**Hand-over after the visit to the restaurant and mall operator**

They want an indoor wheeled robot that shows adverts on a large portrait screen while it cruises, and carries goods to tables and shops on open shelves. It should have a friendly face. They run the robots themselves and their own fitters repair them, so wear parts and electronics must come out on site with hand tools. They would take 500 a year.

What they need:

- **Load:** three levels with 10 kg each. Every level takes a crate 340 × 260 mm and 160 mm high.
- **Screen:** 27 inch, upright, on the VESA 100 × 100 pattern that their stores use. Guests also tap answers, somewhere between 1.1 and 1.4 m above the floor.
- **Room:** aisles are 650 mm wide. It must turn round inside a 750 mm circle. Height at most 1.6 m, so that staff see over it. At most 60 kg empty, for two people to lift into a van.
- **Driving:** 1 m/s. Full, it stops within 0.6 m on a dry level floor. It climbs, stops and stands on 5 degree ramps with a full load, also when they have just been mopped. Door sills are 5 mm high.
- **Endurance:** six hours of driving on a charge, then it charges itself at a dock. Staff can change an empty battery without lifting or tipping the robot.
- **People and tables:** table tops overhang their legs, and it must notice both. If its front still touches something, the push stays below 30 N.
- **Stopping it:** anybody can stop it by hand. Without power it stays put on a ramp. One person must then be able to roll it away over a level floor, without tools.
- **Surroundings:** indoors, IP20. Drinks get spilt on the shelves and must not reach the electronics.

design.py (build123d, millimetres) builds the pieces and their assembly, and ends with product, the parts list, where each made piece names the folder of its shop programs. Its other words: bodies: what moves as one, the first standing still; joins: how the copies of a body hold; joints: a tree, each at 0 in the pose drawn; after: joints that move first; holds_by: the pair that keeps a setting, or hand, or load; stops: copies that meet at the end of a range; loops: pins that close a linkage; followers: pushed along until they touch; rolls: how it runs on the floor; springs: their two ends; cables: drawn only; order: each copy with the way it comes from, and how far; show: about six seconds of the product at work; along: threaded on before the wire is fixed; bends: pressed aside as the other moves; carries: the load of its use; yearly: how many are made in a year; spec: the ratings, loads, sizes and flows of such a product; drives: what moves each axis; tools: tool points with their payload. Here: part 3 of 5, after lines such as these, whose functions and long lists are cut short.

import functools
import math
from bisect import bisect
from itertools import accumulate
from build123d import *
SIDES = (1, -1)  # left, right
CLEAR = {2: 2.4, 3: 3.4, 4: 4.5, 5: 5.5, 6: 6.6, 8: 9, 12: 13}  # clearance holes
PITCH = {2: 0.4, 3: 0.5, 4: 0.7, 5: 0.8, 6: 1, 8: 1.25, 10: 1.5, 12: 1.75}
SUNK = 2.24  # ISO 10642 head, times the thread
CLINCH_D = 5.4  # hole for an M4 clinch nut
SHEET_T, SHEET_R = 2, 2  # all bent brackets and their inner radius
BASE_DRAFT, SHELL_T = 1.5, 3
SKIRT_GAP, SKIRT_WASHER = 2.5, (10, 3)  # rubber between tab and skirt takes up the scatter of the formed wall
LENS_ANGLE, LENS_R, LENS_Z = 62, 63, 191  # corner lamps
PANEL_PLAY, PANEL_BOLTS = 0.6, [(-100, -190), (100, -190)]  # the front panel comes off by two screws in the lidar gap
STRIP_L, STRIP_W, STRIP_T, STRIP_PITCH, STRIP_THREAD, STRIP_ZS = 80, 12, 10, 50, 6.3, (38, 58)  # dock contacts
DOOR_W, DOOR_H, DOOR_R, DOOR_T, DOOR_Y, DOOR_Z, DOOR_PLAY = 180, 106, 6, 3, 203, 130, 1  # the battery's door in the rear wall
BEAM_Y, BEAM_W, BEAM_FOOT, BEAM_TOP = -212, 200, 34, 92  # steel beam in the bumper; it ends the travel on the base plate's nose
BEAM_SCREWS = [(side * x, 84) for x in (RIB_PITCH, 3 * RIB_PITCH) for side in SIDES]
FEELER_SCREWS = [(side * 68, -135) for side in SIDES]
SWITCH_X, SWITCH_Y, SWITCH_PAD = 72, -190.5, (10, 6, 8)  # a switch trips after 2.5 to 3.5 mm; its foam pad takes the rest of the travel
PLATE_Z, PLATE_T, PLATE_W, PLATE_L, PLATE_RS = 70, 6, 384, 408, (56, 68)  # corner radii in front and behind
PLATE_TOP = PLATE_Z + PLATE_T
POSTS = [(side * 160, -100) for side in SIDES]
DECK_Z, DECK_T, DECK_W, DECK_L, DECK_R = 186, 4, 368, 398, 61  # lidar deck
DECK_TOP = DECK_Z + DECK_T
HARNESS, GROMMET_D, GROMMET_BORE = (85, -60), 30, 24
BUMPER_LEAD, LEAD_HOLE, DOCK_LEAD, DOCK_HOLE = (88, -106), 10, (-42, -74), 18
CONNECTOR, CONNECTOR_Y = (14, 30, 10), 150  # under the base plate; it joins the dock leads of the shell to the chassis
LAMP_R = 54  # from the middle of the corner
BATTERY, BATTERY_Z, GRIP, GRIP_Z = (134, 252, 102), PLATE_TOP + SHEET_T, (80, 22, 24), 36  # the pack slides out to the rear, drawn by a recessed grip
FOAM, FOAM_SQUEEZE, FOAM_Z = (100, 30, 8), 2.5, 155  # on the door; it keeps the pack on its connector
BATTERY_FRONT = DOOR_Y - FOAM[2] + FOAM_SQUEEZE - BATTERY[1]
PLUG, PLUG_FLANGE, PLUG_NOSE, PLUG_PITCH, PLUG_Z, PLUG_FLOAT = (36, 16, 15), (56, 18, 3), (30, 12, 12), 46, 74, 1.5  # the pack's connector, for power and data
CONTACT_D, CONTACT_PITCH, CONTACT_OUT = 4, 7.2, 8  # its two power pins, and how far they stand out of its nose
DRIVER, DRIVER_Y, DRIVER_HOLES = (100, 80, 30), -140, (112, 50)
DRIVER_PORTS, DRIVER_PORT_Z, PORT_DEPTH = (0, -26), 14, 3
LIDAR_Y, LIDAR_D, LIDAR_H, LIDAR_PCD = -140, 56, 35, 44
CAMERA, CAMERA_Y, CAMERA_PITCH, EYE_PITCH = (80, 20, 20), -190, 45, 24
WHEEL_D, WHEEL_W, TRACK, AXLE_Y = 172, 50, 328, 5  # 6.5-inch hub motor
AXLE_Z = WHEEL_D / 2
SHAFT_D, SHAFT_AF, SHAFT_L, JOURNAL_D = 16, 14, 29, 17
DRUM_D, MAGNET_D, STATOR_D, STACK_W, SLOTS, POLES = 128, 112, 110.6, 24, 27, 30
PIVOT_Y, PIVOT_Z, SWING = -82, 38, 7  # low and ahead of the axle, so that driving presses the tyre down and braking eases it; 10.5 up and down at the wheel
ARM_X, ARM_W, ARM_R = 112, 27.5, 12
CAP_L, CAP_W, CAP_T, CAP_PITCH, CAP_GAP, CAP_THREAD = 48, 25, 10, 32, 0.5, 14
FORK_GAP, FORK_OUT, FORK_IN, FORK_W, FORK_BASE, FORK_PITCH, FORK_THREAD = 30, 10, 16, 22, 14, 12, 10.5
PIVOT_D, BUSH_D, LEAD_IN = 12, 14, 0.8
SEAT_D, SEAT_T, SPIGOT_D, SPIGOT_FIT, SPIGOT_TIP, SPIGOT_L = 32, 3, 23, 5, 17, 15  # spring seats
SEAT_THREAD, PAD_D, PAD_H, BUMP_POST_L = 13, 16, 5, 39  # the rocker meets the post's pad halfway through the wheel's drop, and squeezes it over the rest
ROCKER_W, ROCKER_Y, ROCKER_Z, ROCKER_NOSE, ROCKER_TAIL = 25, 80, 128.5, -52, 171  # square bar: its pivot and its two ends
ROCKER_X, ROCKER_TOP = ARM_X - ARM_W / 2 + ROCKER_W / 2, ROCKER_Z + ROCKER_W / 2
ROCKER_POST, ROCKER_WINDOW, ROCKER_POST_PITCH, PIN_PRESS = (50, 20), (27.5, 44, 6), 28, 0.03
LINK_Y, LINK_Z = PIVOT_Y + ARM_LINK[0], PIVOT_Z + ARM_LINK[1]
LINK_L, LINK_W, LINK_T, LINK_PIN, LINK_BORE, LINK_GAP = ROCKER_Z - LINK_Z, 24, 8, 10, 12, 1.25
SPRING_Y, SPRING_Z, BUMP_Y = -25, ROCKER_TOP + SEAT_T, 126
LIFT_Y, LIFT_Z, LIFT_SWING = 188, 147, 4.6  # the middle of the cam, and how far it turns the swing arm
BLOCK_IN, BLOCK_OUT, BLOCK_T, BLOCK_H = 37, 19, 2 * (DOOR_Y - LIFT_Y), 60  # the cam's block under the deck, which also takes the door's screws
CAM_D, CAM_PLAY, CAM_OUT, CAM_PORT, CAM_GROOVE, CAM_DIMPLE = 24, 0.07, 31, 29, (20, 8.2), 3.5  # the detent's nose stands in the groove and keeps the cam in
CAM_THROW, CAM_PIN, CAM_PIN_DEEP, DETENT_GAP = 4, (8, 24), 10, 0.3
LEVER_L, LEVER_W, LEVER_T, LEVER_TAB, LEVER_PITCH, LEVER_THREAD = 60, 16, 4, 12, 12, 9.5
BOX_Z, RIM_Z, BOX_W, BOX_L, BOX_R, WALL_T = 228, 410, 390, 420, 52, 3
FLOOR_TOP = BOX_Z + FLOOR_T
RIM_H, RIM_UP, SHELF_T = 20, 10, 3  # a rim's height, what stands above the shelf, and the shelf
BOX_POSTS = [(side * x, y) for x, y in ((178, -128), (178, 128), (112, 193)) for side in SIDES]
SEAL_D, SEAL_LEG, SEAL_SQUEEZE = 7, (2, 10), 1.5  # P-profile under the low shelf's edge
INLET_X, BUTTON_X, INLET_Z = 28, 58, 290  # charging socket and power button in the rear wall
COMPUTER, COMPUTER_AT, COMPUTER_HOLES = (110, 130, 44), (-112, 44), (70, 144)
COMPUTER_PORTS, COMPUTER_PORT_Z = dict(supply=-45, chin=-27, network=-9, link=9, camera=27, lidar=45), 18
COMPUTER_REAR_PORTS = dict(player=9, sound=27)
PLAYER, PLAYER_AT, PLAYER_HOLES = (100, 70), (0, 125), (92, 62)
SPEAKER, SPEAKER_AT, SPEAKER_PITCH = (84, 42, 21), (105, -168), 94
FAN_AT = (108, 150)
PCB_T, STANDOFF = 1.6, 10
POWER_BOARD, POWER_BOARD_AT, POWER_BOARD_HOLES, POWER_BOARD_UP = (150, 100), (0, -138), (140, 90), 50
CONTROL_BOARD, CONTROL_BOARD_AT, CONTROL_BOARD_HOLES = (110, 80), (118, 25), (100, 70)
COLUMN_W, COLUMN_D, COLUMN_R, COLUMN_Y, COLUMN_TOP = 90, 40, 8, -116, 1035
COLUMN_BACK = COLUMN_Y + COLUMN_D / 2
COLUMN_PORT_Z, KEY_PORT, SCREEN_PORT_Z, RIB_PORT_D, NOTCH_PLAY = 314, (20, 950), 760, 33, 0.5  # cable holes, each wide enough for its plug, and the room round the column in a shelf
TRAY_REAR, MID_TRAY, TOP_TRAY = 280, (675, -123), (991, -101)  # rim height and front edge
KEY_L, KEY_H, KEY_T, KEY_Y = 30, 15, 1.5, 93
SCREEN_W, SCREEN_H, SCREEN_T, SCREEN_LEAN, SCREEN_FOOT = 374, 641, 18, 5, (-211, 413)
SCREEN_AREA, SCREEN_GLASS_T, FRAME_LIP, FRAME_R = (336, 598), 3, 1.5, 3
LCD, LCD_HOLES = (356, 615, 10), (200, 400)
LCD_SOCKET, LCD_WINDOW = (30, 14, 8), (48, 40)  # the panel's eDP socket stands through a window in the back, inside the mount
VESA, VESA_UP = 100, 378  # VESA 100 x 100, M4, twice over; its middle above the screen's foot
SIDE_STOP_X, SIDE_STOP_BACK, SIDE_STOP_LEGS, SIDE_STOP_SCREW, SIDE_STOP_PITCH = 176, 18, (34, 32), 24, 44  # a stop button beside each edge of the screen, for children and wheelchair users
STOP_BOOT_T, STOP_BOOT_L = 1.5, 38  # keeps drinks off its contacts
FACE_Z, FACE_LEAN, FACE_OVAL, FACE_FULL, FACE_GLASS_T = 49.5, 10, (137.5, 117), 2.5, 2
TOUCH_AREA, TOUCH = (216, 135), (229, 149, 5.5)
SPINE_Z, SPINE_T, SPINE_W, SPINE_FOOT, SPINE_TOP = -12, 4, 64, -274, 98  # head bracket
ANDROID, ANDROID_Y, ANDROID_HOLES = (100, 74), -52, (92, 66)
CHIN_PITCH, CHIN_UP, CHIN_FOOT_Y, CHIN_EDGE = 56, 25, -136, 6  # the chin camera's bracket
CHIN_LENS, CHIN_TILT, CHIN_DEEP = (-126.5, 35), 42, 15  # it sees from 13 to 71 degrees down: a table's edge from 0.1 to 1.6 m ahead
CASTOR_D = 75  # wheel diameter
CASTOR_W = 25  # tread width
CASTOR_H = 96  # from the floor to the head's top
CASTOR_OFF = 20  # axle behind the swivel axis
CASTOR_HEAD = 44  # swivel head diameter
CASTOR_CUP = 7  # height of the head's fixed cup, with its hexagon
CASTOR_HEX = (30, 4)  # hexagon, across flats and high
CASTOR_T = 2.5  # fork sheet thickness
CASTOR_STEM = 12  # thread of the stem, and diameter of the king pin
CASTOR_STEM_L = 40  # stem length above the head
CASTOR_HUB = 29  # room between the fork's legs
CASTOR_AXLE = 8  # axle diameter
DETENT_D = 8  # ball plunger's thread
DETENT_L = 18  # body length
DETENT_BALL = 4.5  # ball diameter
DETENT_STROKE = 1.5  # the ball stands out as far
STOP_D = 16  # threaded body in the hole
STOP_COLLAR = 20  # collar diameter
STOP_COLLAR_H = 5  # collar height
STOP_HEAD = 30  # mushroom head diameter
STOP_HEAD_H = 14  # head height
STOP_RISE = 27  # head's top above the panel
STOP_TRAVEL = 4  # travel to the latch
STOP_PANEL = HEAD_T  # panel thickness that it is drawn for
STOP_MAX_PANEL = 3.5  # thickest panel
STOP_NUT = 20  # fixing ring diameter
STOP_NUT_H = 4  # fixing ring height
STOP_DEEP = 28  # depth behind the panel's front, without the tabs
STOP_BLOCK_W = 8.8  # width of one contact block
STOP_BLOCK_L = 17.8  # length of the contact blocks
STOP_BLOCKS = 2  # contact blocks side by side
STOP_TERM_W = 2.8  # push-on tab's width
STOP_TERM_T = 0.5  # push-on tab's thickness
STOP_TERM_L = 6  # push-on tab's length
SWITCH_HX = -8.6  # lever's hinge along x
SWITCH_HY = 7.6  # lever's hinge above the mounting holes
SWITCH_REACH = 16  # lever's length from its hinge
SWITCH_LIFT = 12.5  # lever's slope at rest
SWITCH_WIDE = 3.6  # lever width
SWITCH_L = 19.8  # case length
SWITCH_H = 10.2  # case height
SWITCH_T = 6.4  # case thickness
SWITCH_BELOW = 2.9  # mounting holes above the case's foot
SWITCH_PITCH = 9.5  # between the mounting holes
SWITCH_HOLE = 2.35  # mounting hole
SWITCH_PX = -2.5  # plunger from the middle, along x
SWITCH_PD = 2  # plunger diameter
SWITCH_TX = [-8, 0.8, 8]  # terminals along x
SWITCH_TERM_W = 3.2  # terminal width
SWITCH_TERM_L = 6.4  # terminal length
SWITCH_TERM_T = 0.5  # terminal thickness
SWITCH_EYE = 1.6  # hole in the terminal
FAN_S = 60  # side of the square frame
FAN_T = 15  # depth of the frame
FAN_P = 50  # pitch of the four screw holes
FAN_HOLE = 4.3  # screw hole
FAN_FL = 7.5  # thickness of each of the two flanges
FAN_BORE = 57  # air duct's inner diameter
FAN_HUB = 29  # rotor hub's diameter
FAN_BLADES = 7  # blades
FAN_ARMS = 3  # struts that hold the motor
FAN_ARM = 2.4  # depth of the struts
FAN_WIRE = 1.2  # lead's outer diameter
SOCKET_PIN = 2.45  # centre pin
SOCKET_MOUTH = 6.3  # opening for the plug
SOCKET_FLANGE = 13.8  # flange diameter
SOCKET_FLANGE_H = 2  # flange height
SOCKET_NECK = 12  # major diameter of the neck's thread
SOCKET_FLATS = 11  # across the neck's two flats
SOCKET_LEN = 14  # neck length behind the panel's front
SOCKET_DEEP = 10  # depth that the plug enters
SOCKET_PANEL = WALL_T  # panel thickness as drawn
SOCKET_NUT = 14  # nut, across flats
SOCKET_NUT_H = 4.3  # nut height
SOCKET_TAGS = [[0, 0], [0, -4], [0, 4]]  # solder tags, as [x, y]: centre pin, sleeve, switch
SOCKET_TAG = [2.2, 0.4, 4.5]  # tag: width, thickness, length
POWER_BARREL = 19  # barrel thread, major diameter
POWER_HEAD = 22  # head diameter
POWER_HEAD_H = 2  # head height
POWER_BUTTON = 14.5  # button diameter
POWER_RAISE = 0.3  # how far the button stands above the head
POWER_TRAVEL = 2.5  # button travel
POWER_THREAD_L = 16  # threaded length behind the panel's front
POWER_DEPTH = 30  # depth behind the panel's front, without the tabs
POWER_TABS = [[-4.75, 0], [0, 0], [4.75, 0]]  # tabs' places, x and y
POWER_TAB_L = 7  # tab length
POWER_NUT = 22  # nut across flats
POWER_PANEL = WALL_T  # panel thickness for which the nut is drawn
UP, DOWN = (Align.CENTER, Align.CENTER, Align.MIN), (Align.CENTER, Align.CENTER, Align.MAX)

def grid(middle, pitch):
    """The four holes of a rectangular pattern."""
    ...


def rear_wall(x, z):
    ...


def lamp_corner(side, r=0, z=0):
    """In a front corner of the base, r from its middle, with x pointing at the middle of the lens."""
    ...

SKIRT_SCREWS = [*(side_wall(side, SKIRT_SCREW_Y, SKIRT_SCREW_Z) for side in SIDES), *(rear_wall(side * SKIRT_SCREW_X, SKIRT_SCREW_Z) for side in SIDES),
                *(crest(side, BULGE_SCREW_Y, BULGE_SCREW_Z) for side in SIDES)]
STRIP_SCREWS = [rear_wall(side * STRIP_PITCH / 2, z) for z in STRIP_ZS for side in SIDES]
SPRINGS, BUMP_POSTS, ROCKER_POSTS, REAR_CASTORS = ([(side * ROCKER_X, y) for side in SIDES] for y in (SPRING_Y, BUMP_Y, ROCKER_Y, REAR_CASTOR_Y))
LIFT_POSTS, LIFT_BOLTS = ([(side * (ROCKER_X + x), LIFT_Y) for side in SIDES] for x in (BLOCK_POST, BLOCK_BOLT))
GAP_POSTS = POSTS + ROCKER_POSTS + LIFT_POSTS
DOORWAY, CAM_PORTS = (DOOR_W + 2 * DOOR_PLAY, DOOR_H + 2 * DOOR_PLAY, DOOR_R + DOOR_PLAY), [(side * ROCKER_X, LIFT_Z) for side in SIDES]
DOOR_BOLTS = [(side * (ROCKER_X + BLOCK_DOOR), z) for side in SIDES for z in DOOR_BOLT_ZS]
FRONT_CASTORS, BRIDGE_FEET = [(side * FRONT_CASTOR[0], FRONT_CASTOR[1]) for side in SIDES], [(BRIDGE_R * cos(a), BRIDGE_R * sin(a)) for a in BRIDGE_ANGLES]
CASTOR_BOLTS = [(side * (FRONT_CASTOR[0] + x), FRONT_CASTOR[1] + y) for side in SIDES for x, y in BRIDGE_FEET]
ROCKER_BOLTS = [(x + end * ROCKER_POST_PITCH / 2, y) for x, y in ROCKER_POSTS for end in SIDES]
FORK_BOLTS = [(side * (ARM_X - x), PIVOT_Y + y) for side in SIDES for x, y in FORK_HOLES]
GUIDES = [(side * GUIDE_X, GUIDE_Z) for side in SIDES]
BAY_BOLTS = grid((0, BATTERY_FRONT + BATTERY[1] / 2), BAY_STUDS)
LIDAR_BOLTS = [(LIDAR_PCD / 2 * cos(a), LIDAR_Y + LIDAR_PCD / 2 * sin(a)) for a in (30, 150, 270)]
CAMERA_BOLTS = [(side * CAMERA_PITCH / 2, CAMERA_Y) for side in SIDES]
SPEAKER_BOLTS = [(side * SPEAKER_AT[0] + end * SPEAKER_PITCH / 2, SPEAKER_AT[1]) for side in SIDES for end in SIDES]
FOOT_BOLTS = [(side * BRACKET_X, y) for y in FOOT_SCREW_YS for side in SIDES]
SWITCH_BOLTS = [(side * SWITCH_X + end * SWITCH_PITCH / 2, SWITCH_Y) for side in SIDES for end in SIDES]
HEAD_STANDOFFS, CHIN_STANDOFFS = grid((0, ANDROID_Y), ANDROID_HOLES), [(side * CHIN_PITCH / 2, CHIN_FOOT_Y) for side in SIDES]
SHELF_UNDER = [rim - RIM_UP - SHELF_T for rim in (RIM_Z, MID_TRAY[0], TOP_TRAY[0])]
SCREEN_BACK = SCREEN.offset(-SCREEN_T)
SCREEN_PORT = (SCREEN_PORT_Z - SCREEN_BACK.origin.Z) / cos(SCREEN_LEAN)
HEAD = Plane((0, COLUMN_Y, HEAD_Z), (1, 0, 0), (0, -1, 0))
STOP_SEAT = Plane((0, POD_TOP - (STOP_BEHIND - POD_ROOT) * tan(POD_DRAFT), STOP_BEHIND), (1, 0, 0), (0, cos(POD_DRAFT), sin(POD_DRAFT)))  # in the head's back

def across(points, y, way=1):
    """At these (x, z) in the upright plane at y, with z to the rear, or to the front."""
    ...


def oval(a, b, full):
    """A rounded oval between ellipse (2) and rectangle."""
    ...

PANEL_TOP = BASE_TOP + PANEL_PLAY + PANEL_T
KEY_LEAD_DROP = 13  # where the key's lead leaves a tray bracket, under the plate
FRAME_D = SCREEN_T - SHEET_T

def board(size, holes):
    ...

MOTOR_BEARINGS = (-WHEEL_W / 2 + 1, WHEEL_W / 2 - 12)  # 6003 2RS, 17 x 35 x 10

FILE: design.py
def make_motor_cover():
    edge = -WHEEL_W / 2
    with BuildPart() as cover:
        with BuildSketch(Plane.XZ):
            Polygon((JOURNAL_D / 2 + 0.3, edge), (22, edge), (24, edge + 2), (DRUM_D / 2, edge + 2), (DRUM_D / 2, edge + 5), (22, edge + 5), (22, edge + 11),
                    (17.5, edge + 11), (17.5, edge + 1), (JOURNAL_D / 2 + 0.3, edge + 1), align=None)
        revolve(axis=Axis.Z)
        with Locations((0, 0, edge + 2)):
            with PolarLocations(DRUM_D / 2 - 3, 6):  # its screws
                Cylinder(2.75, 2, align=DOWN)
    return cover.part


def make_motor_bearing():
    with BuildPart() as bearing:
        Cylinder(17.5, 10, align=UP)
        Hole(JOURNAL_D / 2 + 0.02)
        with BuildSketch(Plane.XY, Plane.XY.offset(10)):  # seals
            Circle(15)
            Circle(11, mode=Mode.SUBTRACT)
        extrude(amount=0.4, both=True, mode=Mode.SUBTRACT)
    return bearing.part


def make_motor_tyre():
    with BuildPart() as tyre:
        Cylinder(WHEEL_D / 2, WHEEL_W)
        fillet(tyre.edges().filter_by(GeomType.CIRCLE), 9)
        Hole(DRUM_D / 2)
        with Locations((0, 0, -8), (0, 0, 8)):  # tread grooves
            Torus(WHEEL_D / 2, 1.5, mode=Mode.SUBTRACT)
    return tyre.part


# Other bought units

def make_battery():
    """Origin: under the middle of its front."""
    with BuildPart() as battery:
        Box(*BATTERY, align=(Align.CENTER, Align.MIN, Align.MIN))
        fillet(battery.edges(), 4)
        with BuildSketch(Plane((0, 0, PLUG_Z), (1, 0, 0), (0, 1, 0))):  # socket
            RectangleRounded(PLUG_NOSE[0] + 0.6, PLUG_NOSE[1] + 0.6, 2)
        extrude(amount=PLUG_NOSE[2] + 1, mode=Mode.SUBTRACT)
        with Locations(Plane((0, 0, PLUG_Z), (1, 0, 0), (0, -1, 0))):  # the recess round it clears the connector's screws
            Box(*PLUG_FLANGE, align=DOWN, mode=Mode.SUBTRACT)
            with GridLocations(CONTACT_PITCH, 0, 2, 1):
                Hole(CONTACT_D / 2, PLUG_NOSE[2] + CONTACT_OUT + 2)
        with Locations((0, BATTERY[1], GRIP_Z)):  # the grip: fingers hook up behind its lip
            Box(*GRIP, align=(Align.CENTER, Align.MAX, Align.CENTER), mode=Mode.SUBTRACT)
            with Locations((0, -4, 0)):
                Box(GRIP[0], GRIP[1] - 4, GRIP[2], align=(Align.CENTER, Align.MAX, Align.MIN), mode=Mode.SUBTRACT)
    return battery.part


def make_battery_connector():
    """z points to the front."""
    with BuildPart() as connector:
        Box(*PLUG_FLANGE, align=UP)
        Box(*PLUG, align=UP)
        with BuildSketch():
            RectangleRounded(*PLUG_NOSE[:2], 2)
        extrude(amount=-SHEET_T - PLUG_NOSE[2])
        chamfer(connector.edges().group_by(Axis.Z)[0], PLUG_FLOAT)
        with GridLocations(PLUG_PITCH, 0, 2, 1):
            Hole(CLEAR[3] / 2)
        with GridLocations(CONTACT_PITCH, 0, 2, 1):
            Hole(CONTACT_D / 2)
    return connector.part


def make_battery_contact():
    """Origin: its solder end, in the connector's back."""
    with BuildPart() as pin:
        Cylinder(CONTACT_D / 2, PLUG[2] + SHEET_T + PLUG_NOSE[2] + CONTACT_OUT, align=DOWN)
        chamfer(pin.edges().sort_by(Axis.Z)[0], LEAD_IN)
    return pin.part


def make_rear_connector():
    with BuildPart() as connector:
        Box(*CONNECTOR, align=DOWN)
        with Locations((0, 0, -CONNECTOR[2])):  # latch
            Box(5, 16, 2.5, align=DOWN)
    return connector.part


def make_motor_driver():
    with BuildPart() as driver:
        Box(*DRIVER, align=UP)
        Box(DRIVER_HOLES[0] + 10, DRIVER[1], 3, align=UP)
        with Locations((0, 0, DRIVER[2])):
            with GridLocations(8, 0, 11, 1):  # fins
                Box(5, DRIVER[1], 12, mode=Mode.SUBTRACT)
        with Locations(*[(side * DRIVER[0] / 2, y, DRIVER_PORT_Z) for side in SIDES for y in DRIVER_PORTS]):  # sockets
            Box(2 * PORT_DEPTH, 18, 11, mode=Mode.SUBTRACT)
        with GridLocations(*DRIVER_HOLES, 2, 2):
            Hole(CLEAR[4] / 2)
    return driver.part


def make_lidar():
    with BuildPart() as lidar:
        with BuildSketch(Plane.XZ):  # base, scan window and cap
            Polygon((0, 0), (LIDAR_D / 2, 0), (LIDAR_D / 2, 16), (LIDAR_D / 2 - 3, 17), (LIDAR_D / 2 - 5, LIDAR_H - 3), (LIDAR_D / 2 - 7, LIDAR_H), (0, LIDAR_H), align=None)
        revolve(axis=Axis.Z)
        with Locations(*[(x, y - LIDAR_Y) for x, y in LIDAR_BOLTS]):
            Hole(1.5, 6)
    return lidar.part


def make_base_camera():
    with BuildPart() as camera:
        Box(*CAMERA, align=DOWN)
        fillet(camera.edges().filter_by(Axis.Y), 4)
        with Locations(Plane((0, -CAMERA[1] / 2, -CAMERA[2] / 2), (1, 0, 0), (0, -1, 0))):
            with GridLocations(EYE_PITCH, 0, 3, 1):
                Hole(4, 1)
        with GridLocations(CAMERA_PITCH, 0, 2, 1):
            Hole(1.5, 6)
    return camera.part


def make_chin_camera():
    with BuildPart() as camera:
        Box(CHIN_PITCH + 10, 12, PCB_T, align=UP)
        Box(CHIN_PITCH - 12, 12, CHIN_DEEP, align=UP)
        with Locations((0, 0, CHIN_DEEP)):
            with GridLocations(15, 0, 3, 1):
                Hole(3, 1)
        with GridLocations(CHIN_PITCH, 0, 2, 1):
            Hole(CLEAR[3] / 2)
    return camera.part


def make_lamp():
    with BuildPart() as lamp:
        Box(7, 36, 7, align=UP)
        with Locations((3.5, 0, 4)):
            with GridLocations(0, 12, 1, 3):
                Box(2, 5, 5)
    return lamp.part


def make_computer():
    with BuildPart() as computer:
        Box(*COMPUTER, align=UP)
        Box(COMPUTER_HOLES[0] + 14, COMPUTER_HOLES[1] + 10, 2, align=UP)
        with Locations((0, 0, COMPUTER[2])):
            with GridLocations(8, 0, 13, 1):  # fins
                Box(5, COMPUTER[1], 18, mode=Mode.SUBTRACT)
        with Locations(*[(x, end * COMPUTER[1] / 2, COMPUTER_PORT_Z) for end, ports in zip(SIDES, (COMPUTER_REAR_PORTS, COMPUTER_PORTS)) for x in ports.values()]):  # sockets
            Box(13, 2 * PORT_DEPTH, 9, mode=Mode.SUBTRACT)
        with GridLocations(*COMPUTER_HOLES, 2, 2):
            Hole(CLEAR[3] / 2)
    return computer.part


def computer_board(size, holes):
    with BuildPart() as unit:
        add(board(size, holes))
        with Locations((0, 0, PCB_T)):
            Box(30, 30, 9, align=UP)  # heat sink
            with Locations((0, 0, 9)):
                with GridLocations(5, 0, 5, 1):
                    Box(2.5, 30, 12, mode=Mode.SUBTRACT)
            with GridLocations(16, size[1] - 8, 5, 2):  # sockets
                Box(12, 8, 6, align=UP)
    return unit.part


def make_advert_player():
    return computer_board(PLAYER, PLAYER_HOLES)


def make_android_board():
    return computer_board(ANDROID, ANDROID_HOLES)

def make_loudspeaker():
    with BuildPart() as speaker:
        Box(*SPEAKER, align=UP)
        fillet(speaker.edges().filter_by(Axis.Z), 4)
        with BuildSketch():
            SlotCenterToCenter(SPEAKER_PITCH, 10)
            with GridLocations(SPEAKER_PITCH, 0, 2, 1):
                Circle(CLEAR[3] / 2, mode=Mode.SUBTRACT)
        extrude(amount=2)
        with BuildSketch():  # the cone
            SlotOverall(SPEAKER[0] - 14, SPEAKER[1] - 12)
        extrude(amount=4, taper=45, mode=Mode.SUBTRACT)
    return speaker.part


def make_antenna():
    with BuildPart() as antenna:
        Box(12, 44, 1, align=UP)
    return antenna.part


def make_tray_key():
    with BuildPart() as key:
        with BuildSketch():
            RectangleRounded(KEY_L, KEY_H, 5)
        extrude(amount=KEY_T)
        fillet(key.edges().group_by(Axis.Z)[-1], 0.8)
    return key.part


def make_screen_glass():
    with BuildPart() as glass:
        with BuildSketch():
            RectangleRounded(SCREEN_W - 2 * FRAME_LIP - 0.4, SCREEN_H - 2 * FRAME_LIP - 0.4, 2)
            Rectangle(*SCREEN_AREA, mode=Mode.SUBTRACT)
        extrude(amount=-SCREEN_GLASS_T)
    return glass.part


def make_screen_panel():
    with BuildPart() as panel:
        Box(*SCREEN_AREA, SCREEN_GLASS_T, align=DOWN)
        with Locations((0, 0, -SCREEN_GLASS_T)):
            Box(*LCD, align=DOWN)
        with Locations((0, 0, -FRAME_D)):
            with GridLocations(*LCD_HOLES, 2, 2):
                Cylinder(4, 4, align=UP)
                Hole(1.5, 6)
        with Locations((0, SCREEN_PORT - SCREEN_H / 2, -SCREEN_GLASS_T - LCD[2] - LCD_SOCKET[2])):
            Box(*LCD_SOCKET, align=UP)
            Box(23, 8, 4, align=UP, mode=Mode.SUBTRACT)
    return panel.part


def make_face_glass():
    with BuildPart() as glass:
        with BuildSketch():
            add(oval(*FACE_OVAL, FACE_FULL))
            Rectangle(*TOUCH_AREA, mode=Mode.SUBTRACT)
        extrude(amount=-FACE_GLASS_T)
    return glass.part


def make_face_panel():
    with BuildPart() as panel:
        Box(*TOUCH_AREA, FACE_GLASS_T, align=DOWN)
        with Locations((0, 0, -FACE_GLASS_T)):
            Box(*TOUCH, align=DOWN)
    return panel.part


def make_castor_head():
    """Origin: the top of the head, on the swivel axis. The wheel trails toward +x."""
    under = CASTOR_CUP + CASTOR_T + 0.4
    with BuildPart() as head:
        with Locations((0, 0, -CASTOR_HEX[1])):  # upper ball race
            Cylinder(CASTOR_HEAD / 2, CASTOR_CUP - CASTOR_HEX[1], align=DOWN)
        fillet(head.edges().sort_by(Axis.Z)[-1], 2)
        with BuildSketch():
            RegularPolygon(CASTOR_HEX[0] / 2, 6, major_radius=False)
        extrude(amount=-CASTOR_HEX[1])
        Cylinder(CASTOR_STEM / 2, under, align=DOWN)  # king pin, riveted under the fork
        with Locations((0, 0, -under)):
            Cylinder(CASTOR_STEM / 2 + 2.5, 2, align=DOWN)
        Cylinder(CASTOR_STEM / 2, CASTOR_STEM_L, align=UP)
        chamfer(head.edges().sort_by(Axis.Z)[-1], 1)
    return head.part


CASTOR_HUB_AT = Location((CASTOR_OFF, 0, CASTOR_D / 2 - CASTOR_H), (90, 0, 0))


def make_castor_fork():
    top = -CASTOR_CUP - 0.2
    with BuildPart() as fork:
        with BuildSketch(Plane.XY.offset(top)):
            Circle(CASTOR_HEAD / 2)
            Rectangle(0.7 * CASTOR_HEAD, CASTOR_HUB + 2 * CASTOR_T)
            Circle(CASTOR_STEM / 2 + 0.1, mode=Mode.SUBTRACT)
        extrude(amount=-CASTOR_T)
        for side in SIDES:  # the legs trail back to the axle
            with BuildSketch(Plane.XZ.offset(side * (CASTOR_HUB + CASTOR_T) / 2)):
                with Locations((0, top - CASTOR_T / 2)):
                    Rectangle(0.7 * CASTOR_HEAD, CASTOR_T)
                with Locations((CASTOR_OFF, CASTOR_D / 2 - CASTOR_H)):
                    Circle(1.3 * CASTOR_AXLE)
                make_hull()
            extrude(amount=CASTOR_T / 2, both=True)
        with Locations(CASTOR_HUB_AT):  # the axle and its heads
            Cylinder(0.85 * CASTOR_AXLE, CASTOR_HUB + 2 * CASTOR_T + 0.8 * CASTOR_AXLE)
            Cylinder(0.85 * CASTOR_AXLE, CASTOR_HUB, mode=Mode.SUBTRACT)
            Cylinder(CASTOR_AXLE / 2, CASTOR_HUB)
    return fork.part


def make_castor_wheel():
    with BuildPart() as wheel:
        with Locations(CASTOR_HUB_AT):
            Cylinder(CASTOR_D / 2, CASTOR_W)
            fillet(wheel.edges().filter_by(GeomType.CIRCLE), 0.2 * CASTOR_W)
            Cylinder(0.37 * CASTOR_D, CASTOR_W, mode=Mode.SUBTRACT)
            Cylinder(0.37 * CASTOR_D, CASTOR_W / 2)  # the web, set in from the tread
            Cylinder(1.15 * CASTOR_AXLE, CASTOR_HUB - 0.4)
            Cylinder(CASTOR_AXLE / 2 + 0.1, CASTOR_HUB, mode=Mode.SUBTRACT)
    return wheel.part


def make_detent_body():
    """Origin: its nose; the ball stands out toward +z."""
    r, lip = DETENT_BALL / 2, 0.06 * DETENT_BALL
    with BuildPart() as body:
        Cylinder(DETENT_D / 2, DETENT_L, align=DOWN)
        chamfer(body.edges().filter_by(GeomType.CIRCLE), 0.08 * DETENT_D)
        Hole(math.sqrt(r ** 2 - (r - DETENT_STROKE - lip) ** 2) + 0.02, lip)  # rolled in, keeps the ball
        with Locations((0, 0, -lip)):  # room for the spring
            Cylinder(r + 0.05, 0.6 * DETENT_L, align=DOWN, mode=Mode.SUBTRACT)
        with BuildSketch(Plane.XY.offset(-DETENT_L)):
            RegularPolygon(DETENT_D / 4, 6, major_radius=False)
        extrude(amount=0.4 * DETENT_D, mode=Mode.SUBTRACT)
    return body.part


def make_detent_ball():
    with BuildPart() as ball:
        with Locations((0, 0, DETENT_STROKE - DETENT_BALL / 2)):
            Sphere(DETENT_BALL / 2)
    return ball.part


def make_stop_body():
    with BuildPart() as body:
        Cylinder(STOP_COLLAR / 2, STOP_COLLAR_H, align=(Align.CENTER, Align.CENTER, Align.MIN))
        fillet(body.edges().group_by(Axis.Z)[-1], 1.2)
        Cylinder(STOP_D / 2, STOP_MAX_PANEL + STOP_NUT_H + 2, rotation=(180, 0, 0), align=(Align.CENTER, Align.CENTER, Align.MIN))
        with Locations((0, 0, STOP_COLLAR_H)):
            Cylinder(0.41 * STOP_D + 0.15, 2 * STOP_TRAVEL + 2, mode=Mode.SUBTRACT)  # the head's stem slides here
    return body.part


def make_stop_head():
    with BuildPart() as head:
        with Locations((0, 0, STOP_RISE - STOP_HEAD_H / 2)):
            Cylinder(STOP_HEAD / 2, STOP_HEAD_H)
        fillet(head.edges().group_by(Axis.Z)[-1], 0.5 * STOP_HEAD_H)
        fillet(head.edges().group_by(Axis.Z)[0], 1.5)
        with Locations((0, 0, STOP_COLLAR_H - 0.8)):
            Cylinder(0.41 * STOP_D, STOP_RISE - STOP_COLLAR_H - 2, align=(Align.CENTER, Align.CENTER, Align.MIN))
        with BuildSketch(Plane.XY.offset(STOP_RISE)):  # arrows that show the way to turn
            for a in (0, 120, 240):
                SlotArc(CenterArc((0, 0), 0.19 * STOP_HEAD, a, 60), 0.035 * STOP_HEAD)
                with Locations(Location((0.19 * STOP_HEAD * math.cos(math.radians(a)), 0.19 * STOP_HEAD * math.sin(math.radians(a)), 0), (0, 0, a + 30))):
                    RegularPolygon(0.07 * STOP_HEAD, 3)
        extrude(amount=-0.7, mode=Mode.SUBTRACT)
    return head.part


def make_stop_nut():
    with BuildPart() as nut:
        with Locations((0, 0, -STOP_PANEL - STOP_NUT_H / 2)):
            Cylinder(STOP_NUT / 2, STOP_NUT_H)
            with PolarLocations(STOP_NUT / 2, 12):
                Cylinder(0.05 * STOP_NUT, STOP_NUT_H, mode=Mode.SUBTRACT)
            Cylinder(STOP_D / 2, STOP_NUT_H, mode=Mode.SUBTRACT)
    return nut.part


def make_stop_contacts():
    top = -STOP_MAX_PANEL - STOP_NUT_H - 2
    with BuildPart() as contacts:
        with Locations((0, 0, top - 3)):
            Box(STOP_COLLAR, STOP_COLLAR, 6)  # coupling on the body's end
        fillet(contacts.edges().filter_by(Axis.Z), 2)
        with Locations((0, 0, (top - 6 - STOP_DEEP) / 2)):
            with GridLocations(STOP_BLOCK_W, 0, STOP_BLOCKS, 1):
                Box(STOP_BLOCK_W - 0.3, STOP_BLOCK_L, STOP_DEEP + top - 6)
        with Locations((0, 0, -STOP_DEEP - STOP_TERM_L / 2)):
            with GridLocations(STOP_BLOCK_W, STOP_BLOCK_L - 1.6 * STOP_TERM_W, STOP_BLOCKS, 2):
                Box(STOP_TERM_W, STOP_TERM_T, STOP_TERM_L)
    return contacts.part


def make_stop_boot():
    """Slips over the contacts of a side button, up to its bracket. Origin: the button's."""
    with BuildPart() as boot:
        with Locations((0, 0, -SHEET_T)):
            Box(STOP_COLLAR + 2 * STOP_BOOT_T, STOP_COLLAR + 2 * STOP_BOOT_T, STOP_BOOT_L, align=DOWN)
            Box(STOP_COLLAR, STOP_COLLAR, STOP_BOOT_L - STOP_BOOT_T, align=DOWN, mode=Mode.SUBTRACT)
        with GridLocations(STOP_BLOCK_W, STOP_BLOCK_L - 1.6 * STOP_TERM_W, 2, 2):  # for the leads
            Hole(1.7)
    return boot.part


def make_switch_case():
    top = SWITCH_H - SWITCH_BELOW
    with BuildPart() as case:
        with Locations((0, top - SWITCH_H / 2, SWITCH_T / 2)):
            Box(SWITCH_L, SWITCH_H, SWITCH_T)
        chamfer(case.edges().filter_by(Axis.Z), 0.4)
        with Locations((-SWITCH_PITCH / 2, 0, SWITCH_T / 2), (SWITCH_PITCH / 2, 0, SWITCH_T / 2)):
            Cylinder(SWITCH_HOLE / 2, SWITCH_T, mode=Mode.SUBTRACT)
        with Locations((SWITCH_PX, top - 1.4, SWITCH_T / 2)):
            Box(SWITCH_PD + 0.9, 2.8, SWITCH_PD + 0.1, mode=Mode.SUBTRACT)  # the plunger's guide
        with Locations((SWITCH_HX, SWITCH_HY, SWITCH_T / 2)):
            Cylinder(0.65, SWITCH_WIDE + 0.2, mode=Mode.SUBTRACT)  # groove for the lever's hinge
        with BuildSketch(Plane.XY.offset(SWITCH_T - 1.2)):
            with Locations((0, top - SWITCH_H / 2)):
                Rectangle(SWITCH_L, SWITCH_H)
                Rectangle(SWITCH_L - 0.4, SWITCH_H - 0.4, mode=Mode.SUBTRACT)
        extrude(amount=0.15, mode=Mode.SUBTRACT)  # joint of case and cover
    return case.part


def make_switch_lever():
    under = (SWITCH_PX - SWITCH_HX) * math.tan(math.radians(SWITCH_LIFT)) + SWITCH_HY  # the lever's height over the plunger
    foot = SWITCH_H - SWITCH_BELOW - 1
    with BuildPart() as lever:
        with Locations(Location((SWITCH_HX, SWITCH_HY, SWITCH_T / 2), (0, 0, SWITCH_LIFT))):
            Cylinder(0.6, SWITCH_WIDE)  # rolled end, the hinge
            with Locations((SWITCH_REACH / 2, 0, 0)):
                Box(SWITCH_REACH, 0.3, SWITCH_WIDE)
        with Locations(Location((SWITCH_PX, (under - 0.1 + foot) / 2, SWITCH_T / 2), (90, 0, 0))):
            Cylinder(SWITCH_PD / 2, under - 0.1 - foot)  # the plunger, which follows the lever
    return lever.part


def make_switch_terminals():
    with BuildPart() as tabs:
        with Locations(*[(x, -SWITCH_BELOW - SWITCH_TERM_L / 2, SWITCH_T / 2) for x in SWITCH_TX]):
            Box(SWITCH_TERM_T, SWITCH_TERM_L, SWITCH_TERM_W)
        with Locations(*[Location((x, -SWITCH_BELOW - SWITCH_TERM_L + 2.2, SWITCH_T / 2), (0, 90, 0)) for x in SWITCH_TX]):
            Cylinder(SWITCH_EYE / 2, 2, mode=Mode.SUBTRACT)
    return tabs.part


def make_fan_frame():
    with BuildPart() as frame:
        with BuildSketch(Plane.XY, Plane.XY.offset(FAN_T - FAN_FL)):
            RectangleRounded(FAN_S, FAN_S, (FAN_S - FAN_P) * 0.42)
        extrude(amount=FAN_FL)
        with Locations((0, 0, FAN_T / 2)):
            Cylinder(FAN_S / 2 - 0.2, FAN_T)
            Cylinder(FAN_BORE / 2, FAN_T, mode=Mode.SUBTRACT)
        with Locations((0, 0, FAN_ARM / 2)):
            Cylinder(FAN_HUB / 2, FAN_ARM)  # motor's base, with the circuit board inside
        reach = (FAN_BORE + 1 - FAN_HUB) / 2 + 1
        for k in range(FAN_ARMS):
            with Locations(Location((0, 0, 0), (0, 0, 360 / FAN_ARMS * k - 90)) * Location((FAN_HUB / 2 - 1 + reach / 2, 0, FAN_ARM / 2))):
                Box(reach, 2 * FAN_WIRE + 1.4, FAN_ARM)
        with Locations(*[(x, y, FAN_T / 2) for x in (-FAN_P / 2, FAN_P / 2) for y in (-FAN_P / 2, FAN_P / 2)]):
            Cylinder(FAN_HOLE / 2, FAN_T, mode=Mode.SUBTRACT)
        with Locations((0, -FAN_HUB / 2 + 1 - FAN_S / 2, FAN_WIRE / 2)):
            Box(2 * FAN_WIRE + 0.1, FAN_S, FAN_WIRE + 0.1, mode=Mode.SUBTRACT)  # the leads' channel, out through the flange
    return frame.part


def make_fan_rotor():
    low, high = FAN_ARM + 0.4, FAN_T - 0.5
    tall, tip = high - low - 0.8, FAN_BORE / 2 - 0.012 * FAN_S - 0.1
    with BuildPart() as blade:
        for r, lean in ((FAN_HUB / 2 - 0.6, 48), (tip + 2, 28)):
            c, s = math.cos(math.radians(lean)), math.sin(math.radians(lean))
            half = tall / s / 2 * 0.94
            with BuildSketch(Plane((r, 0, (low + high) / 2), (0, c, s), (1, 0, 0))):
                with BuildLine():
                    ThreePointArc((-half, 0), (0, half * 0.14 + 0.5 + FAN_S / 150), (half, 0))
                    ThreePointArc((half, 0), (0, half * 0.14), (-half, 0))
                make_face()
        loft()
        with Locations((0, 0, (low + high) / 2)):
            Cylinder(tip, high - low, mode=Mode.INTERSECT)
    with BuildPart() as rotor:
        with Locations((0, 0, (low + high) / 2)):
            Cylinder(FAN_HUB / 2, high - low)
        fillet(rotor.edges().group_by(Axis.Z)[-1], FAN_HUB * 0.04)
        for k in range(FAN_BLADES):
            add(blade.part.rotate(Axis.Z, 360 / FAN_BLADES * k))
    return rotor.part


def make_fan_leads():
    start, end = -FAN_HUB / 2 + 0.9, -FAN_S / 2 - 12  # the first 12 mm of about 300
    with BuildPart() as leads:
        with Locations(*[Location((x, (start + end) / 2, FAN_WIRE / 2), (90, 0, 0)) for x in (-FAN_WIRE / 2, FAN_WIRE / 2)]):
            Cylinder(FAN_WIRE / 2 - 0.02, start - end)
    return leads.part


def make_socket_body():
    with BuildPart() as body:
        Cylinder(SOCKET_NECK / 2, SOCKET_LEN, align=(Align.CENTER, Align.CENTER, Align.MAX))
        Box(SOCKET_NECK, SOCKET_FLATS, 2 * SOCKET_LEN, mode=Mode.INTERSECT)  # two flats keep it from turning
        Cylinder(SOCKET_FLANGE / 2, SOCKET_FLANGE_H, align=(Align.CENTER, Align.CENTER, Align.MIN))
        chamfer(body.edges().group_by(Axis.Z)[-1], 0.5)
        with Locations((0, 0, SOCKET_FLANGE_H)):
            Cylinder(SOCKET_MOUTH / 2, SOCKET_DEEP, align=(Align.CENTER, Align.CENTER, Align.MAX), mode=Mode.SUBTRACT)
    return body.part


def make_socket_metal():
    wide, thick, long = SOCKET_TAG
    with BuildPart() as metal:
        with Locations((0, 0, SOCKET_FLANGE_H - SOCKET_DEEP)):
            Cylinder(SOCKET_PIN / 2, SOCKET_DEEP - 1, align=(Align.CENTER, Align.CENTER, Align.MIN))
        fillet(metal.edges().group_by(Axis.Z)[-1], 0.3 * SOCKET_PIN)
        for x, y in SOCKET_TAGS:
            with Locations((x, y, -SOCKET_LEN - long / 2)):
                Box(wide, thick, long)
            with Locations(Location((x, y, -SOCKET_LEN - 0.65 * long), (90, 0, 0))):
                Cylinder(0.28 * wide, 2, mode=Mode.SUBTRACT)  # wire eye
    return metal.part


def make_socket_nut():
    with BuildPart() as nut:
        with BuildSketch(Plane.XY.offset(-SOCKET_PANEL)):
            RegularPolygon(SOCKET_NUT / 2, 6, major_radius=False, rotation=30)
            Circle(SOCKET_NECK / 2 + 0.02, mode=Mode.SUBTRACT)
        extrude(amount=-SOCKET_NUT_H)
    return nut.part


def make_power_body():
    with BuildPart() as body:
        with Locations((0, 0, POWER_HEAD_H / 2)):
            Cylinder(POWER_HEAD / 2, POWER_HEAD_H)
        chamfer(body.edges().sort_by(Axis.Z)[-1], 0.8)
        with Locations((0, 0, -POWER_THREAD_L / 2)):
            Cylinder(POWER_BARREL / 2, POWER_THREAD_L)
        with Locations((0, 0, -POWER_DEPTH / 2)):
            Cylinder(POWER_BARREL / 2 - 1, POWER_DEPTH)  # plastic switch block
        with Locations(*[(x, y, -POWER_DEPTH - POWER_TAB_L / 2) for x, y in POWER_TABS]):
            Box(0.5, 2.8, POWER_TAB_L)
        with Locations(*[Location((x, y, -POWER_DEPTH - POWER_TAB_L + 2), (0, 90, 0)) for x, y in POWER_TABS]):
            Cylinder(0.6, 1, mode=Mode.SUBTRACT)
        with Locations((0, 0, POWER_HEAD_H - 2.6 - POWER_TRAVEL)):
            Cylinder(POWER_BUTTON / 2 + 0.1, 9, align=(Align.CENTER, Align.CENTER, Align.MIN), mode=Mode.SUBTRACT)
    return body.part


def make_power_button():
    with BuildPart() as button:
        with Locations((0, 0, POWER_HEAD_H - 2.5)):
            Cylinder(POWER_BUTTON / 2, 2.5 + POWER_RAISE, align=(Align.CENTER, Align.CENTER, Align.MIN))
        fillet(button.edges().sort_by(Axis.Z)[-1], 0.25)
    return button.part


def make_power_nut():
    with BuildPart() as nut:
        with BuildSketch(Plane.XY.offset(-POWER_PANEL)):
            RegularPolygon(POWER_NUT / 2, 6, major_radius=False)
            Circle(POWER_BARREL / 2 + 0.04, mode=Mode.SUBTRACT)
        extrude(amount=-3)
    return nut.part


# Standard parts

@functools.cache
def make_screw(standard, d, length):
    head, high, key = {"ISO4762": {2: (3.8, 2, 1.5), 4: (7, 4, 3), 5: (8.5, 5, 4), 6: (10, 6, 5)},
                       "ISO7380": {3: (5.7, 1.65, 2), 4: (7.6, 2.2, 2.5), 5: (9.5, 2.75, 3), 6: (10.5, 3.3, 4), 8: (14, 4.4, 5)},
                       "ISO10642": {4: (SUNK * 4, 0, 2.5)}}[standard][d]
    with BuildPart() as screw:
        Cylinder(d / 2, length, align=DOWN)
        chamfer(screw.edges().sort_by(Axis.Z)[0], 0.6 * PITCH[d])
        if standard == "ISO10642":
            Cone(d / 2, head / 2, (head - d) / 2, align=DOWN)
        else:
            Cylinder(head / 2, high, align=UP)
            fillet(screw.edges().sort_by(Axis.Z)[-1], high * (0.85 if standard == "ISO7380" else 0.1))
        with BuildSketch(Plane.XY.offset(high)):
            RegularPolygon(key / 2, 6, major_radius=False)
        extrude(amount=-0.4 * d, mode=Mode.SUBTRACT)
    return screw.part


def make_shoulder_screw(d, length, thread, thread_length, head, high):
    with BuildPart() as screw:
        Cylinder(d / 2, length, align=UP)
        Cylinder(0.39 * thread, 3 * PITCH[thread], align=DOWN)  # neck
        with Locations((0, 0, -2 * PITCH[thread])):
            Cylinder(thread / 2, thread_length - 2 * PITCH[thread], align=DOWN)
        with Locations((0, 0, length)):
            Cylinder(head / 2, high, align=UP)
        with BuildSketch(Plane.XY.offset(length + high)):
            RegularPolygon(d / 4, 6, major_radius=False)
        extrude(amount=-0.4 * d, mode=Mode.SUBTRACT)
    return screw.part


def make_bush(bore, outside, length, collar):
    with BuildPart() as bush:
        Cylinder(collar / 2, 1, align=UP)
        Cylinder(outside / 2, length - 1, align=DOWN)
        chamfer(bush.edges().sort_by(Axis.Z)[0], 0.4)
        Hole(bore / 2 + 0.03)
    return bush.part


def make_standoff(length):
    with BuildPart() as standoff:
        with BuildSketch():
            RegularPolygon(2.75, 6, major_radius=False)
        extrude(amount=length)
        Cylinder(1.5, 6, align=DOWN)
        with Locations((0, 0, length)):
            Hole(1.5, 6)
    return standoff.part


def make_insert(d, length):
    with BuildPart() as insert:
        Cylinder(d / 2 + 0.5, length, align=DOWN)
        Hole(d / 2)
    return insert.part


def make_flange_nut(d, flats, high, collar):
    with BuildPart() as nut:
        with BuildSketch():
            RegularPolygon(flats / 2, 6, major_radius=False)
        extrude(amount=high)
        Cylinder(collar / 2, 1, align=UP)
        Hole(d / 2)
    return nut.part


def make_ring(bore, outside, high):
    """A washer or a spacer."""
    with BuildPart() as ring:
        Cylinder(outside / 2, high, align=UP)
        Hole(bore / 2)
    return ring.part


def make_dowel(d, length):
    with BuildPart() as dowel:
        Cylinder(d / 2, length, align=UP)
        chamfer(dowel.edges().filter_by(GeomType.CIRCLE), d / 10)
    return dowel.part


def make_clinch_stud():
    with BuildPart() as stud:
        Cylinder(2.5, 16, align=UP)
        chamfer(stud.edges().sort_by(Axis.Z)[-1], 0.6)
    return stud.part


def make_clinch_nut():
    with BuildPart() as nut:
        Cylinder(3.95, 2, align=UP)
        Cylinder(CLINCH_D / 2, 0.9, align=DOWN)
        Hole(2)
    return nut.part


def make_weld_stud():
    with BuildPart() as stud:
        Cylinder(3.25, 1, align=UP)
        Cylinder(2.5, 10, align=UP)
    return stud.part


def make_foam_pad(size):
    with BuildPart() as pad:
        Box(*size, align=UP)
    return pad.part


def make_skirt_washer():
    with BuildPart() as washer:
        Cylinder(SKIRT_WASHER[0] / 2, SKIRT_WASHER[1], align=UP)
        Hole(CLEAR[4] / 2)
    return washer.part


def make_shelf_seal():
    """Its leg sticks to the box wall, and the low shelf presses its bulb. Origin: the box's middle, level with the bulb's."""
    with BuildSketch() as bay:
        RectangleRounded(BOX_W - 2 * WALL_T, BOX_L - 2 * WALL_T, BOX_R - WALL_T)
    with BuildPart() as seal:
        with BuildSketch(Plane.XZ):
            with Locations((BOX_W / 2 - WALL_T - SEAL_D / 2, 0)):
                Circle(SEAL_D / 2)
            with Locations((BOX_W / 2 - WALL_T, 0)):
                Rectangle(*SEAL_LEG, align=Align.MAX)
        sweep(path=bay.wire())
    return seal.part


def make_rubber_pad():
    with BuildPart() as pad:
        Cone(PAD_D / 2, PAD_D / 2 - 1.1, PAD_H, align=UP)
        fillet(pad.edges().sort_by(Axis.Z)[-1], 1.5)
    return pad.part


def make_grommet(hole, bore, panel):
    wall = (hole - bore) / 2
    with BuildPart() as grommet:
        Cylinder(hole / 2, panel, align=DOWN)
        Cylinder(hole / 2 + wall, 2, align=UP)
        with Locations((0, 0, -panel)):  # the lip that is pushed through
            Cone(hole / 2 - 0.5, hole / 2 + 0.4 * wall, 2, align=DOWN)
        Hole(bore / 2)
    return grommet.part


# Where each copy stands

def facing(point, way):
    """At that point, with z along way."""
    return Plane(point, z_dir=way).location


def level(points, z, way=1):
    return [facing((x, y, z), (0, 0, way)) for x, y in points]


def on(plane, points, z=0, way=1):
    return [plane.location * at for at in level(points, z, way)]


def rails(tray, sides):
    return [Location((side * BOX_W / 2, (tray[1] + TRAY_REAR) / 2, tray[0] - RIM_H), (0, 0, side * 90)) for side in sides]


TRAYS = (MID_TRAY, TOP_TRAY)
SHELVES = [(RIM_Z, -BOX_L / 2, BOX_L / 2), *((rim, front, TRAY_REAR) for rim, front in TRAYS)]
MOTORS = [Plane((side * TRACK / 2, AXLE_Y, AXLE_Z), (0, 1, 0), (side, 0, 0)).location for side in SIDES]
CASTOR_AT = [Location((x, y, CASTOR_H), (0, 0, 90)) for x, y in FRONT_CASTORS + REAR_CASTORS]
LINK_PINS = [facing((side * (ARM_X - ARM_W / 2), LINK_Y, z), (-side, 0, 0)) for side in SIDES for z in (LINK_Z, ROCKER_Z)]
CAM_AT = [Plane((x, LIFT_Y, z), (-1, 0, 0), (0, 1, 0)).location for x, z in CAM_PORTS]
DETENT_AT = [facing((side * (ROCKER_X - CAM_GROOVE[0] / 2 - DETENT_GAP), LIFT_Y, LIFT_Z), (side, 0, 0)) for side in SIDES]
DETENT_SUNK = DETENT_STROKE - DETENT_GAP - (DETENT_BALL - math.sqrt(DETENT_BALL ** 2 - CAM_DIMPLE ** 2)) / 2  # how far the ball is pressed in while it sits in a dimple
PLUG_AT = Plane((0, BATTERY_FRONT - SHEET_T, BATTERY_Z + PLUG_Z), (1, 0, 0), (0, -1, 0))
SWITCH_Z = PLATE_Z - SHEET_T - SWITCH_T / 2
SWITCH_AT = [Plane((side * SWITCH_X, SWITCH_Y, SWITCH_Z + side * SWITCH_T / 2), (side, 0, 0), (0, 0, -side)).location for side in SIDES]  # both levers point outboard
CAP_Z = AXLE_Z - SHAFT_AF / 2
HEAD_BACK_AT = HEAD.location * Rot(0, 180, 0)
STOP_AT = HEAD_BACK_AT * STOP_SEAT.location
STOP_BRACKET_AT = [SCREEN_BACK.location * Plane((side * SIDE_STOP_X, VESA_UP, 0), (0, side, 0), (0, 0, -1)).location for side in SIDES]
SIDE_STOP_AT = [at * Plane((0, 0, SIDE_STOP_BACK), (1, 0, 0), (0, 1, 0)).location for at in STOP_BRACKET_AT]
SOCKET_AT, POWER_AT = (Plane((x, BOX_L / 2, INLET_Z), (-1, 0, 0), (0, 1, 0)).location for x in (INLET_X, BUTTON_X))
BOARD_Z, BOX_BOARD_Z = PLATE_TOP + POWER_BOARD_UP, FLOOR_TOP + STANDOFF
BOX_STANDOFFS = grid(CONTROL_BOARD_AT, CONTROL_BOARD_HOLES) + grid(PLAYER_AT, PLAYER_HOLES)
HERE = [Location()]

PLACES = {
    "Base plate": [Pos(0, 0, PLATE_Z)],
    "Castor head": CASTOR_AT, "Castor fork": CASTOR_AT, "Castor wheel": CASTOR_AT,
    "Bridge spacer": level(CASTOR_BOLTS, PLATE_TOP),
    "Castor bridge": [Pos(*FRONT_CASTORS[0], CASTOR_H), Location((*FRONT_CASTORS[1], CASTOR_H + PLATE_T), (0, 180, 0))],
    "Castor screw": level(CASTOR_BOLTS, CASTOR_H + PLATE_T),
    "Castor nut": level(FRONT_CASTORS, CASTOR_H + PLATE_T),
    "Castor spacer": level(REAR_CASTORS, CASTOR_H),
    "Pivot fork": [Plane((side * ARM_X, PIVOT_Y, PLATE_Z), (-side, 0, 0), (0, 0, -1)).location for side in SIDES],
    "Fork screw": level(FORK_BOLTS, PLATE_TOP),
    "Swing arm": [Plane((side * ARM_X, PIVOT_Y, PIVOT_Z), (0, 1, 0), (1, 0, 0)).location for side in SIDES],
    "Pivot bush": [facing((side * (ARM_X + end * ARM_W / 2), PIVOT_Y, PIVOT_Z), (side * end, 0, 0)) for side in SIDES for end in SIDES]
                  + [facing((x + end * ROCKER_W / 2, y, ROCKER_Z), (end, 0, 0)) for x, y in ROCKER_POSTS for end in SIDES],
    "Pivot screw": [facing((side * (ARM_X - FORK_GAP / 2), PIVOT_Y, PIVOT_Z), (side, 0, 0)) for side in SIDES],
    "Axle cap": [Pos(side * ARM_X, AXLE_Y, CAP_Z) for side in SIDES],
    "Cap screw": level([(side * ARM_X, AXLE_Y + end * CAP_PITCH / 2) for side in SIDES for end in SIDES], CAP_Z - CAP_T, -1),
    "Motor stator": MOTORS, "Motor winding": MOTORS, "Motor encoder": MOTORS, "Motor drum": MOTORS, "Motor magnets": MOTORS, "Motor cover": MOTORS, "Motor tyre": MOTORS,
    "Motor brake": MOTORS, "Motor brake disc": MOTORS,
    "Motor bearing": [motor * Pos(0, 0, z) for motor in MOTORS for z in MOTOR_BEARINGS],
    "Link": [Plane((side * (ARM_X - ARM_W / 2 - LINK_GAP), LINK_Y, LINK_Z + LINK_L / 2), (0, 0, 1), (-side, 0, 0)).location for side in SIDES],
    "Link bush": [pin * Location((0, 0, LINK_GAP), (180, 0, 0)) for pin in LINK_PINS],
    "Link screw": LINK_PINS,
    "Rocker": [Pos(x, y, ROCKER_Z) for x, y in ROCKER_POSTS],
    "Rocker post": [Pos(x, y, PLATE_TOP) for x, y in ROCKER_POSTS],
    "Rocker pin": [facing((x - ROCKER_POST[0] / 2, y, ROCKER_Z), (1, 0, 0)) for x, y in ROCKER_POSTS],
    "Spring seat": level(SPRINGS, ROCKER_TOP) + level(SPRINGS, DECK_Z, -1),
    "Rocker seat screw": level(SPRINGS, ROCKER_TOP - ROCKER_W, -1),
    "Bump post": level(BUMP_POSTS, DECK_Z - BUMP_POST_L),
    "Deck seat screw": level(SPRINGS + BUMP_POSTS + LIFT_BOLTS, DECK_TOP),
    "Wheel spring": level(SPRINGS, SPRING_Z),
    "Rubber pad": level(BUMP_POSTS, DECK_Z - BUMP_POST_L, -1) + level(SPRINGS, DECK_Z - SEAT_T - SPIGOT_L, -1),
    "Lift block": [Location((side * ROCKER_X, LIFT_Y, LIFT_Z), (0, 0, 90 - 90 * side)) for side in SIDES],
    "Lift cam": CAM_AT,
    "Cam pin": [at * Location((0, CAM_THROW, CAM_PIN_DEEP - BLOCK_T / 2), (180, 0, 0)) for at in CAM_AT],
    "Lift lever": [at * Pos(0, 0, CAM_OUT) for at in CAM_AT],
    "Lever screw": [at * Pos(0, end * LEVER_PITCH / 2, CAM_OUT + LEVER_T) for at in CAM_AT for end in SIDES],
    "Detent body": DETENT_AT, "Detent ball": [at * Pos(0, 0, -DETENT_SUNK) for at in DETENT_AT],
    "Battery tray": [Pos(0, BATTERY_FRONT, PLATE_TOP)],
    "Battery stud": level(BAY_BOLTS, BATTERY_Z, -1),
    "Battery nut": level(BAY_BOLTS, PLATE_Z, -1),
    "Battery connector": [PLUG_AT.location],
    "Battery contact": on(PLUG_AT, [(side * CONTACT_PITCH / 2, 0) for side in SIDES], PLUG[2]),
    "Connector screw": on(PLUG_AT, [(side * PLUG_PITCH / 2, 0) for side in SIDES], PLUG_FLANGE[2]),
    "Battery": [Pos(0, BATTERY_FRONT, BATTERY_Z)],
    "Battery door": [Plane((0, DOOR_Y, DOOR_Z), (-1, 0, 0), (0, 1, 0)).location],
    "Foam pad": [Plane((0, DOOR_Y, FOAM_Z), (1, 0, 0), (0, -1, 0)).location],
    "Lift label": [Plane((0, DOOR_Y + DOOR_T, DOOR_Z), (-1, 0, 0), (0, 1, 0)).location],
    "Door screw": across(DOOR_BOLTS, DOOR_Y + DOOR_T),
    "Motor driver": [Pos(0, DRIVER_Y, PLATE_TOP)],
    "Driver screw": level(grid((0, DRIVER_Y), DRIVER_HOLES), PLATE_TOP + 3),
    "Long standoff": level(grid(POWER_BOARD_AT, POWER_BOARD_HOLES), PLATE_TOP),
    "Power board": [Pos(*POWER_BOARD_AT, BOARD_Z)],
    "Base post": level(POSTS, PLATE_TOP),
    "Post screw": level(POSTS + ROCKER_BOLTS, PLATE_Z, -1) + level(GAP_POSTS, FLOOR_TOP),
    "Lidar deck": [Pos(0, 0, DECK_Z)],
    "Rear connector": [Pos(0, CONNECTOR_Y, PLATE_Z)],
    "Lidar": [Pos(0, LIDAR_Y, DECK_TOP)],
    "Base camera": [Pos(0, CAMERA_Y, DECK_Z)],

    "Sensor screw": level(LIDAR_BOLTS, DECK_Z, -1) + level(CAMERA_BOLTS, DECK_TOP),
    "Lamp": [lamp_corner(side, LAMP_R, DECK_TOP) for side in SIDES],
    "Grommet": [Pos(*HARNESS, DECK_TOP), Pos(*HARNESS, FLOOR_TOP), facing((0, COLUMN_BACK, COLUMN_PORT_Z), (0, 1, 0))],
    "Lead grommet": level([(side * BUMPER_LEAD[0], BUMPER_LEAD[1]) for side in SIDES], PLATE_TOP),
    "Dock grommet": [Pos(*DOCK_LEAD, PLATE_TOP)],
    "Screen grommet": [facing((0, COLUMN_Y - COLUMN_D / 2 - SHEET_T, SCREEN_PORT_Z), (0, -1, 0))],
    "Key grommet": [facing((KEY_PORT[0], COLUMN_BACK, KEY_PORT[1]), (0, 1, 0))],
    "Tray grommet": [facing((-COLUMN_W / 2 - 0.05 - SHEET_T, KEY_Y, SHELF_UNDER[2] - KEY_LEAD_DROP), (-1, 0, 0))],
    "Gap post": [Pos(x, y, DECK_TOP) for x, y in GAP_POSTS],
    "Base shell": HERE, "Front panel": HERE,
    "Front panel screw": level(PANEL_BOLTS, PANEL_TOP),
    "Lamp lens": [lamp_corner(side, 0, LENS_Z) for side in SIDES],
    "Skirt washer": [wall.offset(-SHELL_T - SKIRT_GAP).location for wall in SKIRT_SCREWS],
    "Skirt screw": [wall.location for wall in SKIRT_SCREWS],
    "Charging strip": [rear_wall(0, z).location for z in STRIP_ZS],
    "Strip screw": [at for wall in STRIP_SCREWS for at in on(wall, [(0, 0)], -SHELL_T, -1)],
    "Terminal screw": [at for z in STRIP_ZS for at in on(rear_wall(0, z), [(0, 0)], -STANDOFF, -1)],
    "Socket body": [SOCKET_AT], "Socket metal": [SOCKET_AT], "Socket nut": [SOCKET_AT],
    "Power button body": [POWER_AT], "Power button": [POWER_AT], "Power button nut": [POWER_AT],
    "Bumper": HERE, "Bumper beam": HERE,
    "Bumper insert": across(GUIDES + BEAM_SCREWS, BEAM_Y),
    "Beam screw": across(BEAM_SCREWS, BEAM_Y + SHEET_T),
    "Switch pad": [Plane((side * (SWITCH_X + SWITCH_HX + SWITCH_REACH - 1), BEAM_Y + SHEET_T, SWITCH_Z), (1, 0, 0), (0, 1, 0)).location for side in SIDES],
    "Bumper spring": across(GUIDES, BEAM_Y + SHEET_T),
    "Guide screw": across(GUIDES, BEAM_Y),
    "Bumper bracket": [Pos(0, 0, PLATE_Z - SHEET_T)],
    "Bumper bracket screw": level(FEELER_SCREWS, PLATE_Z - SHEET_T, -1),
    "Bumper switch": SWITCH_AT, "Switch lever": SWITCH_AT, "Switch terminals": SWITCH_AT,
    "Switch screw": level(SWITCH_BOLTS, PLATE_Z - SHEET_T - SWITCH_T, -1),
    "Box floor": [Pos(0, 0, BOX_Z)],
    "Box post": level(BOX_POSTS, FLOOR_TOP),
    "Floor screw": level(BOX_POSTS + FOOT_BOLTS, BOX_Z, -1),
    "Standoff": level(BOX_STANDOFFS, FLOOR_TOP) + on(HEAD, HEAD_STANDOFFS, SPINE_Z) + level(PANEL_BOLTS, DECK_TOP)
                + [at for z in STRIP_ZS for at in on(rear_wall(0, z), [(0, 0)], 0, -1)] + level(grid(COMPUTER_AT, COMPUTER_HOLES), FLOOR_TOP),
    "Control board": [Pos(*CONTROL_BOARD_AT, BOX_BOARD_Z)],
    "Advert player": [Pos(*PLAYER_AT, BOX_BOARD_Z)],
    "Board screw": [*level(grid(POWER_BOARD_AT, POWER_BOARD_HOLES), BOARD_Z + PCB_T), *level(BOX_STANDOFFS, BOX_BOARD_Z + PCB_T),
                    *on(HEAD, HEAD_STANDOFFS, SPINE_Z + STANDOFF + PCB_T), *on(HEAD, CHIN_STANDOFFS, SPINE_Z + CHIN_UP + SHEET_T)],
    "Navigation computer": [Pos(*COMPUTER_AT, BOX_BOARD_Z)],
    "Loudspeaker": [Pos(side * SPEAKER_AT[0], SPEAKER_AT[1], FLOOR_TOP) for side in SIDES],
    "Unit screw": level(SPEAKER_BOLTS, FLOOR_TOP + 2) + level(grid(COMPUTER_AT, COMPUTER_HOLES), BOX_BOARD_Z + 2),
    **{name: [Location((*FAN_AT, FLOOR_TOP + FAN_T), (0, 180, 0))] for name in ("Fan frame", "Fan rotor", "Fan leads")},
    "Fan screw": level(grid(FAN_AT, (FAN_P, FAN_P)), FLOOR_TOP + FAN_T),
    "Column": [Pos(0, COLUMN_Y, FLOOR_TOP)],
    "Column bracket": [Location((0, COLUMN_Y, FLOOR_TOP), (0, 180, 0)), Pos(0, COLUMN_Y, SHELF_UNDER[0])],
